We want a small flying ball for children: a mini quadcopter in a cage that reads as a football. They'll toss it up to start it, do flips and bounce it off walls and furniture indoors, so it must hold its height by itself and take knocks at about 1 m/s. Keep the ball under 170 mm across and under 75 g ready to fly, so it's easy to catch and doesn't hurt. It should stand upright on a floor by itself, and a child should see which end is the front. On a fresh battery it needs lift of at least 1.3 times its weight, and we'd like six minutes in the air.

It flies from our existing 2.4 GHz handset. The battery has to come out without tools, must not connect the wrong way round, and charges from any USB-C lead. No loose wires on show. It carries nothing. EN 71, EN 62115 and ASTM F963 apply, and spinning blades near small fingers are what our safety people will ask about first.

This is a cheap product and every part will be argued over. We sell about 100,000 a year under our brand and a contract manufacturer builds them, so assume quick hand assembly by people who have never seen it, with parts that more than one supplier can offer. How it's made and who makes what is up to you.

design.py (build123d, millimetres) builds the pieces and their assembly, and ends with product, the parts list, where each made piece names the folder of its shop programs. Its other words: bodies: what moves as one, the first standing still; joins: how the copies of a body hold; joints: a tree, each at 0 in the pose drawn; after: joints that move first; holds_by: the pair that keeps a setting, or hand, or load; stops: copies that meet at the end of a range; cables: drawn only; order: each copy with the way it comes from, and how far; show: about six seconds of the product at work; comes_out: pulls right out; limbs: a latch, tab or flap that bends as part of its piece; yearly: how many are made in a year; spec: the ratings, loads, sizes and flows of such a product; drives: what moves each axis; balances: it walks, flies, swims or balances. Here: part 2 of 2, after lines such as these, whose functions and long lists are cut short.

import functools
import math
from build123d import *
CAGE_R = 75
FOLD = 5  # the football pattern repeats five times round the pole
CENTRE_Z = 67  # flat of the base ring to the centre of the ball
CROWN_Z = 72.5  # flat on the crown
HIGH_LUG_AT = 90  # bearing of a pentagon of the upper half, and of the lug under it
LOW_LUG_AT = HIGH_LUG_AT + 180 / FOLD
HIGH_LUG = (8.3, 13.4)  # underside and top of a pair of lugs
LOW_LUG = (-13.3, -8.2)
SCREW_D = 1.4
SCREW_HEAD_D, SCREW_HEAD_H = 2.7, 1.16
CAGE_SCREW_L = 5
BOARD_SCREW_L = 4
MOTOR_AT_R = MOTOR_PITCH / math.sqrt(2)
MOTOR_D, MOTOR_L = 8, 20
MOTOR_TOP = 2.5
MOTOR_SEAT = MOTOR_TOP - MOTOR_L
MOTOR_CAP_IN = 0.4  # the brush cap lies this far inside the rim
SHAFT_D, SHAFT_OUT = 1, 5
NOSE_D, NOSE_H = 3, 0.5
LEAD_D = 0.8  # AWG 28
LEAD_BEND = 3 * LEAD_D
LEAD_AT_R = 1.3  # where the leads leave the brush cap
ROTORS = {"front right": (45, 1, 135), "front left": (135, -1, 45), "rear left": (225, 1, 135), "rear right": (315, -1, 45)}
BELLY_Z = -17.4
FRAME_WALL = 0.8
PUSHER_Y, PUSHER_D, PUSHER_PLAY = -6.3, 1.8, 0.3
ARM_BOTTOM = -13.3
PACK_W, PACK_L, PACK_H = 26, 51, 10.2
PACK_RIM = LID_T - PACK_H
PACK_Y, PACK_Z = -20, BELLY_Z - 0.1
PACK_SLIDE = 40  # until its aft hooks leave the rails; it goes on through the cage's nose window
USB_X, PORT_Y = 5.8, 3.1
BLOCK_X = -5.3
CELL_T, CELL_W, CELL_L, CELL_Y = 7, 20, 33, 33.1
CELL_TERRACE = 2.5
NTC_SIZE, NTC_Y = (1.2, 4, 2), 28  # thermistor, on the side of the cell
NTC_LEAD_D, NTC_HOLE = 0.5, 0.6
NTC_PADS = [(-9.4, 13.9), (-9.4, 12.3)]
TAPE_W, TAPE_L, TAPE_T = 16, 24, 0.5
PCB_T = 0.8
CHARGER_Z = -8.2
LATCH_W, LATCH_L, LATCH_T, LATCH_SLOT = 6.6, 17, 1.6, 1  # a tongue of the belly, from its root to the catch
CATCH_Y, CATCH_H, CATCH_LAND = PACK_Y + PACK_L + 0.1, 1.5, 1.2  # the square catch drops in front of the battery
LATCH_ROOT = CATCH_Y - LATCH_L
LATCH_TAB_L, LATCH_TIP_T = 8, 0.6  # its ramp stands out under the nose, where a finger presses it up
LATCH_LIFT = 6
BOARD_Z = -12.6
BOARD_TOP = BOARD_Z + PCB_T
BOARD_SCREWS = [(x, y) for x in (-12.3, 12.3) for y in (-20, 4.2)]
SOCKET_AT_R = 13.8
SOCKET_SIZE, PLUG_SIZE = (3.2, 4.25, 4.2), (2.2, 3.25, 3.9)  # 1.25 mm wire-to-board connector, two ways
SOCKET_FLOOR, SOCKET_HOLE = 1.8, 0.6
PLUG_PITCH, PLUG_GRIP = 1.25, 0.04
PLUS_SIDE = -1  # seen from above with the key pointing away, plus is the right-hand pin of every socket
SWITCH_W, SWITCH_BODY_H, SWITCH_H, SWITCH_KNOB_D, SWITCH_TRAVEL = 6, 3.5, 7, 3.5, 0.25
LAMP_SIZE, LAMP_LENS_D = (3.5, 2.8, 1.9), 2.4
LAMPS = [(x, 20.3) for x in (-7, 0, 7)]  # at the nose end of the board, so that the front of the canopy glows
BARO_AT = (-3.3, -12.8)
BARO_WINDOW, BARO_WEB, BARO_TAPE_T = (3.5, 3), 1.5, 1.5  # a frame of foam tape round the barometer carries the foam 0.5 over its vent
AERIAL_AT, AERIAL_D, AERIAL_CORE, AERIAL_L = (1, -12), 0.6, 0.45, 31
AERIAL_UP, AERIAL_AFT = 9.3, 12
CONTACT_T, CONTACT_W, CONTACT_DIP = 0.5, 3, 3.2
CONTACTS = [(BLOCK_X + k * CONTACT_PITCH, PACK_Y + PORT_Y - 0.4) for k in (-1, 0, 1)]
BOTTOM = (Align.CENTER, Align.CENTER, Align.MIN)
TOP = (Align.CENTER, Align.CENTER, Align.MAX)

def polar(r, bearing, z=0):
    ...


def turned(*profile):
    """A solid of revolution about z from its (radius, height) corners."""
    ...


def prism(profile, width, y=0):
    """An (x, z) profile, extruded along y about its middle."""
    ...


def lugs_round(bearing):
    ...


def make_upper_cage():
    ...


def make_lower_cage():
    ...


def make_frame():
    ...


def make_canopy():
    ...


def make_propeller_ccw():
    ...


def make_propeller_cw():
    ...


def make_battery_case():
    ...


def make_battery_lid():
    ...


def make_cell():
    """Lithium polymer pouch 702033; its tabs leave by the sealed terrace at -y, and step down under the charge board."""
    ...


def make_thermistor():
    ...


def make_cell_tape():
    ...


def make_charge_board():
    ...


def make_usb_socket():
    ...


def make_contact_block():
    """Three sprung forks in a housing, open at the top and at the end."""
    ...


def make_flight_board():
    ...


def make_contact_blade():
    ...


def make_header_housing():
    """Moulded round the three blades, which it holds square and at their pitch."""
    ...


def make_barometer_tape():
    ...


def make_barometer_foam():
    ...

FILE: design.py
def make_aerial():
    """A quarter wave of wire: up from the board, aft under the roof, and across."""
    across = AERIAL_L - AERIAL_UP - AERIAL_AFT + LEAD_BEND * (4 - math.pi)
    with BuildPart() as wire:
        with BuildLine() as path:
            FilletPolyline((0, 0, 0), (0, 0, AERIAL_UP), (0, -AERIAL_AFT, AERIAL_UP), (across, -AERIAL_AFT, AERIAL_UP), radius=LEAD_BEND)
        with BuildSketch():
            Circle(AERIAL_D / 2)
        sweep(path=path.wire())
        Cylinder(AERIAL_CORE / 2, PCB_T + 0.6, align=TOP)
    return wire.part


def make_motor_socket():
    with BuildPart() as socket:
        Box(*SOCKET_SIZE, align=BOTTOM)
        with Locations((0, 0, SOCKET_FLOOR)):
            Box(PLUG_SIZE[0] + 0.1, PLUG_SIZE[1] - PLUG_GRIP, PLUG_SIZE[2], align=BOTTOM, mode=Mode.SUBTRACT)
        with Locations((SOCKET_SIZE[0] / 2, 0, SOCKET_FLOOR)):
            Box(2, 1, SOCKET_SIZE[2], align=BOTTOM, mode=Mode.SUBTRACT)  # keyway
        with GridLocations(0, PLUG_PITCH, 1, 2):
            Cylinder(0.2, PCB_T + 0.9, align=TOP)
    return socket.part


def make_motor_plug():
    with BuildPart() as plug:
        Box(*PLUG_SIZE, align=BOTTOM)
        with Locations((PLUG_SIZE[0] / 2, 0, 0)):
            Box(0.9, 0.9, PLUG_SIZE[2], align=BOTTOM)  # key
        with Locations((0, 0, PLUG_SIZE[2])):
            Box(PLUG_SIZE[0], SOCKET_SIZE[1], 0.7, align=TOP)  # grip
    return plug.part


def make_lamp():
    with BuildPart() as lamp:
        Box(*LAMP_SIZE, align=BOTTOM)
        with Locations((0, 0, LAMP_SIZE[2])):
            Cylinder(LAMP_LENS_D / 2, 0.1, align=TOP, mode=Mode.SUBTRACT)
    return lamp.part


def make_switch_body():
    side = SWITCH_W / 2
    leg = [(side - 0.3, 1), (side - 0.3, 1.3), (side + 0.7, 1.3), (side + 0.7, 0.3), (side + 1.5, 0.3), (side + 1.5, 0), (side + 0.4, 0), (side + 0.4, 1)]
    with BuildPart() as body:
        Box(SWITCH_W, SWITCH_W, SWITCH_BODY_H, align=BOTTOM)
        with Locations((0, 0, SWITCH_BODY_H)):
            Cylinder(SWITCH_KNOB_D / 2 + 0.1, 2.6, mode=Mode.SUBTRACT)
            with GridLocations(4.6, 4.6, 2, 2):
                Cylinder(0.4, 0.2, align=BOTTOM)
        for s in (-1, 1):
            for y in (-2.25, 2.25):
                add(prism([(s * x, z) for x, z in leg], 0.7, y))
    return body.part


def make_switch_knob():
    with BuildPart() as knob:
        with Locations((0, 0, SWITCH_H)):
            Cylinder(SWITCH_KNOB_D / 2, SWITCH_H - SWITCH_BODY_H + 0.8, align=TOP)
        chamfer(knob.faces().sort_by(Axis.Z)[-1].edges(), 0.15)
    return knob.part


# ================================================================ motors and screws
def motor_can():
    with BuildPart() as can:
        Cylinder(MOTOR_D / 2, MOTOR_L, align=TOP)
        fillet(can.edges().group_by(Axis.Z)[-1], 0.4)
        Cylinder(NOSE_D / 2, NOSE_H, align=BOTTOM)
        with Locations((0, 0, -MOTOR_L)):
            Cylinder(MOTOR_D / 2 - 0.5, MOTOR_CAP_IN, align=BOTTOM, mode=Mode.SUBTRACT)
        with Locations((0, 0, NOSE_H)):
            Cylinder(SHAFT_D / 2 + 0.03, MOTOR_L - 1.5, align=TOP, mode=Mode.SUBTRACT)
    return can.part


def motor_shaft():
    with BuildPart() as shaft:
        with Locations((0, 0, SHAFT_OUT)):
            Cylinder(SHAFT_D / 2, SHAFT_OUT + MOTOR_L - 3, align=TOP)
        chamfer(shaft.edges().group_by(Axis.Z)[-1], 0.1)
    return shaft.part


# The two hands of the motor are alike outside; their brushes are set for opposite ways of turning.
def make_motor_can_ccw():
    return motor_can()


def make_motor_can_cw():
    return motor_can()


def make_motor_shaft_ccw():
    return motor_shaft()


def make_motor_shaft_cw():
    return motor_shaft()


def tapping_screw(length):
    r, head = SCREW_D / 2, SCREW_HEAD_D / 2
    with BuildPart() as screw:
        add(turned((0, -length), (0.15, -length), (r, 0.8 * SCREW_D - length), (r, 0), (head, 0), (head, 0.67), (0.95, SCREW_HEAD_H), (0, SCREW_HEAD_H)))
        with Locations((0, 0, SCREW_HEAD_H)), PolarLocations(0, 2, angular_range=180):
            Box(1.4, 0.35, 0.7, align=TOP, mode=Mode.SUBTRACT)
    return screw.part


def make_cage_screw():
    return tapping_screw(CAGE_SCREW_L)


def make_board_screw():
    return tapping_screw(BOARD_SCREW_L)


# ================================================================ places
CRAFT = Pos(0, 0, CENTRE_Z)
PACK = CRAFT * Pos(0, PACK_Y, PACK_Z)
ON_BOARD = CRAFT * Pos(0, 0, BOARD_TOP)
ON_CHARGER = PACK * Pos(0, 0, CHARGER_Z + PCB_T)
NTC_AT = (-(CELL_W + NTC_SIZE[0]) / 2, NTC_Y, PACK_RIM + TAPE_T + CELL_T / 2)


def rotor_places(z, hand=None):
    return [CRAFT * Pos(polar(MOTOR_AT_R, bearing, z)) * Rot(0, 0, rest) for bearing, turns, rest in ROTORS.values() if hand in (None, turns)]


def socket_places(z):
    return [ON_BOARD * Rot(0, 0, bearing) * Pos(SOCKET_AT_R, 0, z) for bearing, _, _ in ROTORS.values()]


def cage_screw_places():
    return [CRAFT * Pos(0, 0, z) * lug * Rot(180, 0, 0) for bearing, z in ((HIGH_LUG_AT, HIGH_LUG[0]), (LOW_LUG_AT, LOW_LUG[0])) for lug in lugs_round(bearing).locations]


if __name__ == "__main__":
    can_ccw, shaft_ccw, ccw = make_motor_can_ccw(), make_motor_shaft_ccw(), make_propeller_ccw()
    can_cw, shaft_cw, cw = make_motor_can_cw(), make_motor_shaft_cw(), make_propeller_cw()
    socket, plug, blade, lamp = make_motor_socket(), make_motor_plug(), make_contact_blade(), make_lamp()
    cage_screw, board_screw = make_cage_screw(), make_board_screw()
    assembly = Compound(children=[
        CRAFT * make_frame(),  # Frame-1
        CRAFT * make_canopy(),  # Canopy-1
        CRAFT * make_upper_cage(),  # Upper cage-1
        CRAFT * make_lower_cage(),  # Lower cage-1
        *[place * cage_screw for place in cage_screw_places()],  # Cage screw
        *[place * can_ccw for place in rotor_places(MOTOR_TOP, 1)],  # Motor can CCW
        *[place * can_cw for place in rotor_places(MOTOR_TOP, -1)],  # Motor can CW
        *[place * shaft_ccw for place in rotor_places(MOTOR_TOP, 1)],  # Motor shaft CCW
        *[place * shaft_cw for place in rotor_places(MOTOR_TOP, -1)],  # Motor shaft CW
        *[place * ccw for place in rotor_places(0, 1)],  # Propeller CCW
        *[place * cw for place in rotor_places(0, -1)],  # Propeller CW
        CRAFT * Pos(0, 0, BOARD_Z) * make_flight_board(),  # Flight board-1
        *[ON_BOARD * Pos(*at) * board_screw for at in BOARD_SCREWS],  # Board screw
        *[place * socket for place in socket_places(0)],  # Motor socket
        *[place * plug for place in socket_places(SOCKET_FLOOR)],  # Motor plug
        ON_BOARD * Pos(0, PUSHER_Y) * make_switch_body(),  # Switch body-1
        ON_BOARD * Pos(0, PUSHER_Y) * make_switch_knob(),  # Switch knob-1
        *[ON_BOARD * Pos(*at) * lamp for at in LAMPS],  # Lamp
        ON_BOARD * Pos(*BARO_AT) * make_barometer_tape(),  # Barometer tape-1
        ON_BOARD * Pos(*BARO_AT, BARO_TAPE_T) * make_barometer_foam(),  # Barometer foam-1
        ON_BOARD * Pos(*AERIAL_AT) * make_aerial(),  # Aerial-1
        *[CRAFT * Plane.YZ.location * Pos(y, BOARD_Z, x - CONTACT_T / 2) * blade for x, y in CONTACTS],  # Contact blade
        CRAFT * Pos(*CONTACTS[1], BOARD_Z) * make_header_housing(),  # Header housing-1
        PACK * make_battery_case(),  # Battery case-1
        PACK * make_battery_lid(),  # Battery lid-1
        PACK * Pos(0, CELL_Y + CELL_TERRACE / 2, PACK_RIM) * make_cell_tape(),  # Cell tape-1
        PACK * Pos(0, CELL_Y, PACK_RIM + TAPE_T) * make_cell(),  # Cell-1
        PACK * Pos(*NTC_AT) * make_thermistor(),  # Thermistor-1
        PACK * Pos(0, 0, CHARGER_Z) * make_charge_board(),  # Charge board-1
        ON_CHARGER * Pos(USB_X, PORT_Y) * make_usb_socket(),  # USB socket-1
        ON_CHARGER * Pos(BLOCK_X, PORT_Y) * make_contact_block(),  # Contact block-1
    ])


# ================================================================ product
def at(place, x=0, y=0, z=0):
    return [round(v, 3) for v in (place * Pos(x, y, z)).position]


def way(place, x, y, z):
    return [round(v, 3) for v in (place * Pos(x, y, z)).position - place.position]


def cable(d, finish, body, place, points):
    """points: (position, direction) in the frame of place."""
    return {"d": d, "finish": finish, "through": [[body, at(place, *p), way(place, *t)] for p, t in points]}


def motor_lead(bearing, side, colour):
    """From the brush cap, under the can's rim, up the duct, along the arm and over into the plug."""
    y, b = side * PLUG_PITCH / 2, LEAD_BEND
    start, rise = MOTOR_AT_R - LEAD_AT_R, MOTOR_AT_R - LEAD_AT_R - 2 * b
    low, run, plug_top = MOTOR_SEAT - 0.05, ARM_BOTTOM + FRAME_WALL + 1.7, BOARD_TOP + SOCKET_FLOOR + PLUG_SIZE[2]
    up, down, inward = (0, 0, 1), (0, 0, -1), (-1, 0, 0)
    points = [(start, MOTOR_SEAT + MOTOR_CAP_IN, down), (start, low, down), (start - b, low - b, inward), (rise, low, up), (rise, run - b, up), (rise - b, run, inward),
              (SOCKET_AT_R + 3 * b, run, inward), (SOCKET_AT_R + 2 * b, run + b, up), (SOCKET_AT_R + 2 * b, plug_top + 0.5, up), (SOCKET_AT_R + b, plug_top + 0.5 + b, inward),
              (SOCKET_AT_R, plug_top + 0.5, down), (SOCKET_AT_R, plug_top, down)]
    return cable(LEAD_D, colour + " plastic", "airframe", CRAFT * Rot(0, 0, bearing), [((x, y, z), t) for x, z, t in points])


def thermistor_lead(pad, side):
    """Aft along the side of the cell, and down into its pad."""
    (x, y), (bead_x, bead_y, bead_z) = pad, NTC_AT
    z, board, aft = bead_z + side * 0.4, CHARGER_Z + PCB_T, (0, -1, 0)
    shoulder, start = CELL_Y - CELL_L / 2 + CELL_TERRACE, bead_y - NTC_SIZE[1] / 2
    points = [((bead_x, start, z), aft), ((bead_x, shoulder + 0.3, z), aft), ((x, shoulder - 2.7, z), aft), ((x, y + z - board, z), aft), ((x, y, board), (0, 0, -1))]
    return cable(NTC_LEAD_D, "black plastic", "battery", PACK, points)


def copies(name, count):
    return [f"{name}-{k + 1}" for k in range(count)]


def at_rotors(name):
    """The copies of a handed piece, rotor by rotor."""
    return [f"{name} {'CCW' if hand > 0 else 'CW'}-{k // 2 + 1}" for k, (_, hand, _) in enumerate(ROTORS.values())]


MOTORS = {"CCW": "coreless motor 8 x 20, shaft 1, 3.7 V, 58000 rpm, 0.5 ohm, anticlockwise, white and black leads",
          "CW": "coreless motor 8 x 20, shaft 1, 3.7 V, 58000 rpm, 0.5 ohm, clockwise, red and blue leads"}
FULL_RPM = 33000
SWITCH = "tactile switch 6 x 6 x 7, surface mount, 1.6 N"
HEADER = "battery blade header, 3 ways, 2.5 mm, 12 A, upright, moulded"
CANS, SHAFTS, PROPELLERS = at_rotors("Motor can"), at_rotors("Motor shaft"), at_rotors("Propeller")
UP, DOWN = [0, 0, 1], [0, 0, -1]


def spin(turns):
    return {f"{name} rotor": hand * 360 * turns for name, (_, hand, _) in ROTORS.items()}


product = {
    "name": "Football quadcopter",
    "yearly": 100000,
    "pieces": {
        "Frame": {"folder": "frame", "material": "PA6", "finish": "white plastic"},
        "Canopy": {"folder": "canopy", "material": "ABS", "finish": "white plastic"},  # a translucent grade that the lamps shine through
        "Upper cage": {"folder": "upper_cage", "material": "PP", "finish": "black plastic"},
        "Lower cage": {"folder": "lower_cage", "material": "PP", "finish": "black plastic"},
        "Propeller CCW": {"folder": "propeller_ccw", "material": "PA6", "finish": "black plastic"},
        "Propeller CW": {"folder": "propeller_cw", "material": "PA6", "finish": "black plastic"},
        "Flight board": {"folder": "flight_board", "material": "FR4", "finish": "green plastic"},
        "Barometer tape": {"folder": "barometer_tape", "material": "foam", "finish": "dark grey foam"},
        "Barometer foam": {"folder": "barometer_foam", "material": "foam", "finish": "dark grey foam"},
        "Battery case": {"folder": "battery_case", "material": "ABS", "finish": "white plastic"},
        "Battery lid": {"folder": "battery_lid", "material": "ABS", "finish": "white plastic"},
        "Cell tape": {"folder": "cell_tape", "material": "foam", "finish": "dark grey foam"},
        "Charge board": {"folder": "charge_board", "material": "FR4", "finish": "green plastic"},
        **{f"Motor can {hand}": {"bought": motor, "material": "steel, nickel plated", "finish": "nickel", "grams": 4.45} for hand, motor in MOTORS.items()},
        **{f"Motor shaft {hand}": {"bought": motor, "material": "stainless steel", "finish": "steel", "grams": 0.14} for hand, motor in MOTORS.items()},
        "Header housing": {"bought": HEADER, "material": "PA6", "finish": "black plastic", "grams": 0.17},
        "Contact blade": {"bought": HEADER, "material": "brass, gold on nickel", "finish": "gold", "grams": 0.11},
        "Motor socket": {"bought": "wire-to-board socket, 1.25 mm, 2 ways, upright, 2.5 A", "material": "PA6", "finish": "#e8e0c8 plastic", "grams": 0.06},
        "Motor plug": {"bought": "wire-to-board plug, 1.25 mm, 2 ways, keyed, 2.5 A", "material": "PA6", "finish": "white plastic", "grams": 0.04},
        "Aerial": {"bought": f"wire aerial 2.4 GHz, {AERIAL_L} long, insulated", "material": "copper", "finish": "white plastic", "grams": 0.05},
        "Switch body": {"bought": SWITCH, "material": "PA6", "finish": "black plastic", "grams": 0.25},
        "Switch knob": {"bought": SWITCH, "material": "acetal (POM)", "finish": "grey plastic", "grams": 0.06},
        "Lamp": {"bought": "white LED, PLCC-2, 3.5 x 2.8 x 1.9, 10 mA", "material": "epoxy", "finish": "white plastic", "grams": 0.03},
        "Cell": {"bought": "lithium polymer pouch cell 702033, 3.7 V, 380 mAh, 35 C, solder tabs", "material": "foil pouch, lithium polymer", "finish": "silver foil", "grams": 9},
        "Thermistor": {"bought": "NTC thermistor 10 k, B 3435, epoxy bead with insulated leads", "material": "epoxy", "finish": "black plastic", "grams": 0.03},
        "USB socket": {"bought": "USB-C receptacle, 6 pins, upright, 5 V 3 A", "material": "stainless steel", "finish": "blackened steel", "grams": 0.5},
        "Contact block": {"bought": "battery blade socket, 3 ways, 2.5 mm, 12 A, with sprung forks", "material": "PA6", "finish": "black plastic", "grams": 0.35},
        "Cage screw": {"bought": f"TAPPING {SCREW_D}x{CAGE_SCREW_L}", "finish": "blackened steel"},
        "Board screw": {"bought": f"TAPPING {SCREW_D}x{BOARD_SCREW_L}"},
    },
    "bodies": {"airframe": ["Frame-1"], **{f"{name} propeller": [SHAFTS[k], PROPELLERS[k]] for k, name in enumerate(ROTORS)}, "switch knob": ["Switch knob-1"],
               "battery": ["Battery case-1", "Battery lid-1", "Cell tape-1", "Cell-1", "Thermistor-1", "Charge board-1", "USB socket-1", "Contact block-1"]},
    "joins": [
        ["Canopy-1", "Frame-1", "snap"],
        # The lid's rim is welded ultrasonically and takes the push of the USB plug; the clips catch as its energy director, 0.25 high, melts. A pair takes one word, and the rim is drawn as welded
        ["Battery lid-1", "Battery case-1", "snap"],
        *[[can, "Frame-1", "press"] for can in CANS],
        *[[prop, shaft, "press"] for prop, shaft in zip(PROPELLERS, SHAFTS)],
        *[[part, "Flight board-1", "solder"] for part in ["Switch body-1", "Aerial-1", *copies("Lamp", 3), *copies("Motor socket", 4), *copies("Contact blade", 3)]],
        *[[plug, socket, "press"] for plug, socket in zip(copies("Motor plug", 4), copies("Motor socket", 4))],
        # Only the frame of tape is sticky; the open-cell foam on it is plain, so that the barometer breathes
        ["Barometer tape-1", "Flight board-1", "glue"], ["Barometer foam-1", "Barometer tape-1", "glue"],
        ["Cell tape-1", "Battery lid-1", "glue"], ["Cell-1", "Cell tape-1", "glue"], ["Thermistor-1", "Cell-1", "glue"],
        *[[part, "Charge board-1", "solder"] for part in ("USB socket-1", "Contact block-1", "Cell-1")],
    ],
    "joints": [
        *[{"name": f"{name} rotor", "type": "hinge", "on": "airframe", "moves": f"{name} propeller", "at": at(place), "axis": UP} for name, place in zip(ROTORS, rotor_places(MOTOR_TOP))],
        {"name": "switch", "type": "slide", "on": "airframe", "moves": "switch knob", "at": at(ON_BOARD, 0, PUSHER_Y, SWITCH_H), "axis": DOWN, "range": [0, SWITCH_TRAVEL]},
        {"name": "battery slide", "type": "slide", "on": "airframe", "moves": "battery", "at": at(PACK, 0, PACK_L / 2), "axis": [0, 1, 0], "range": [0, PACK_SLIDE],
         "comes_out": True, "after": {"latch": LATCH_LIFT}, "holds_by": ["Frame-1", "Battery case-1"]},
    ],
    "stops": [{"joint": "battery slide", "at": 0, "between": ["Battery case-1", "Frame-1"]}],
    "limbs": [{"name": "latch", "of": "Frame-1", "axis": [1, 0, 0], "range": [0, LATCH_LIFT], "at": at(CRAFT, 0, LATCH_ROOT, BELLY_Z + LATCH_T / 2),
               "box": [[-(LATCH_W + LATCH_SLOT) / 2, LATCH_ROOT + 0.4, BELLY_Z - CATCH_H - 0.5], [(LATCH_W + LATCH_SLOT) / 2, CATCH_Y + LATCH_TAB_L + 0.5, BELLY_Z + LATCH_T + 0.5]]}],
    # 0.6 mN m an ampere, wound for what the cell gives under load. Body and cage take 15 % of the thrust. Hover at 65 g: 19 g a rotor, 27,000 rpm, 0.9 mN m, 1.7 A; the front pair 6 % more.
    # Full thrust, to which the controller limits each motor by its shunt: 29 g, 33,000 rpm, 1.4 mN m, 2.5 A on a full battery; that lifts 1.5 times the weight.
    "drives": [{"joint": f"{name} rotor", "by": [CANS[k], SHAFTS[k]], "rated": 0.0009, "peak": 0.0014, "speed": 6 * FULL_RPM, "brake": False} for k, name in enumerate(ROTORS)],
    "balances": True,
    # Rails
    #   VBUS  5 V, 0.27 A     USB-C socket of the battery to its charger BQ21040; it is reached with the battery taken out
    #                         5.1 k from each CC pin of the socket to ground, without which a C-to-C charger stays off
    #   VBAT  3.7 V, 5 to 6 A in the hover, 10 A at full thrust; the contacts bear 12 A and the cell 13 A for long, and the protection cuts a short from 15 A
    #                         cell, its two tabs, protection DW01A with two MOSFETs, contact block, outer blades of the header, plane of the flight board
    #   VSW   3.7 V, 60 mA    VBAT through the power latch Q5; feeds the three lamps and the regulator
    #   +3V0  3 V, 30 mA      regulator XC6206; feeds controller, gyro, barometer and radio
    # Loads and inputs
    #   four motors, 2.5 A    low-side MOSFETs Q1 to Q4 (PWM) with freewheel diodes; each by two leads along its arm to a keyed 2.5 A plug in J2 to J5
    #                         white and black leads to front right and rear left, red and blue to the other two
    #   four motor currents   shunts R15 to R18, each to an analogue input; a rotor that draws the limit at under half duty for 0.1 s is blocked, and all four gates are shut
    #   gyro, barometer       on the flight board, I2C
    #   radio                 on the flight board, three-wire SPI; the wire aerial lies under the canopy
    #   cell thermistor       glued to the cell, by two leads to the charge board: to the charger, and by the middle blade to an analogue input
    #   power button          on the flight board: it sets the latch, and a second press drops it, which shuts all four gates
    #   stop key              on the remote control, by radio. There are no brakes and no encoders.
    # Steering, the 2.5 A limit, the cut-off for a blocked rotor, switching off and the stop key are the work of the controller's program, which is left out
    "cables": [
        *[motor_lead(bearing, side, colour) for bearing, hand, _ in ROTORS.values() for side, colour in zip((PLUS_SIDE, -PLUS_SIDE), ("white", "black") if hand > 0 else ("red", "blue"))],
        *[thermistor_lead(pad, side) for pad, side in zip(NTC_PADS, (-1, 1))],
    ],
    "order": [
        {"put": ["Frame-1"]},
        {"group": "flight electronics", "steps": [
            {"put": ["Flight board-1"]},
            {"put": ["Switch body-1", "Switch knob-1"], "from": UP, "travel": 10},
            {"put": [*copies("Motor socket", 4), *copies("Lamp", 3)], "from": UP, "travel": 10},
            {"put": ["Header housing-1", *copies("Contact blade", 3)], "from": DOWN, "travel": 10},
            {"put": ["Barometer tape-1", "Aerial-1"], "from": UP, "travel": 10},
            {"put": ["Barometer foam-1"], "from": UP, "travel": 10}]},
        {"put": ["@flight electronics"], "from": UP, "travel": 25},
        {"put": copies("Board screw", 4), "from": UP, "travel": 15},
        *[{"put": [can, shaft], "from": UP, "travel": 25} for can, shaft in zip(CANS, SHAFTS)],
        {"put": copies("Motor plug", 4), "from": UP, "travel": 12},
        {"put": ["Canopy-1"], "from": UP, "travel": 30},
        {"put": PROPELLERS, "from": UP, "travel": 12},
        {"put": ["Upper cage-1"], "from": UP, "travel": 50},
        {"put": ["Lower cage-1"], "from": DOWN, "travel": 50},
        {"put": copies("Cage screw", 2 * FOLD), "from": DOWN, "travel": 45},
        {"group": "charger", "steps": [
            {"put": ["Charge board-1"]},
            {"put": ["USB socket-1", "Contact block-1"], "from": UP, "travel": 10},
            {"put": ["Cell-1"], "from": DOWN, "travel": 12},
            {"put": ["Thermistor-1"], "from": [-1, 0, 0], "travel": 5}]},
        {"group": "battery", "steps": [
            {"put": ["Battery lid-1"]},
            {"put": ["Cell tape-1"], "from": UP, "travel": 12},
            {"put": ["@charger"], "from": UP, "travel": 12},
            {"put": ["Battery case-1"], "from": UP, "travel": 15}]},
        {"put": ["@battery"], "from": [0, 1, 0], "travel": CAGE_R - PACK_Y + 5},
    ],
    "show": [
        {"move": {"switch": SWITCH_TRAVEL}, "seconds": 0.4},
        {"light": True, "move": {"switch": 0}, "seconds": 0.4},
        {"move": spin(2), "seconds": 1.2},
        {"move": spin(16), "seconds": 4, "steady": True},
    ],
    "spec": {"size": [2 * CAGE_R, 2 * CAGE_R, CENTRE_Z + CROWN_Z], "grams": 60, "volts": 3.7, "watts": 20, "run_hours": 0.07},
}
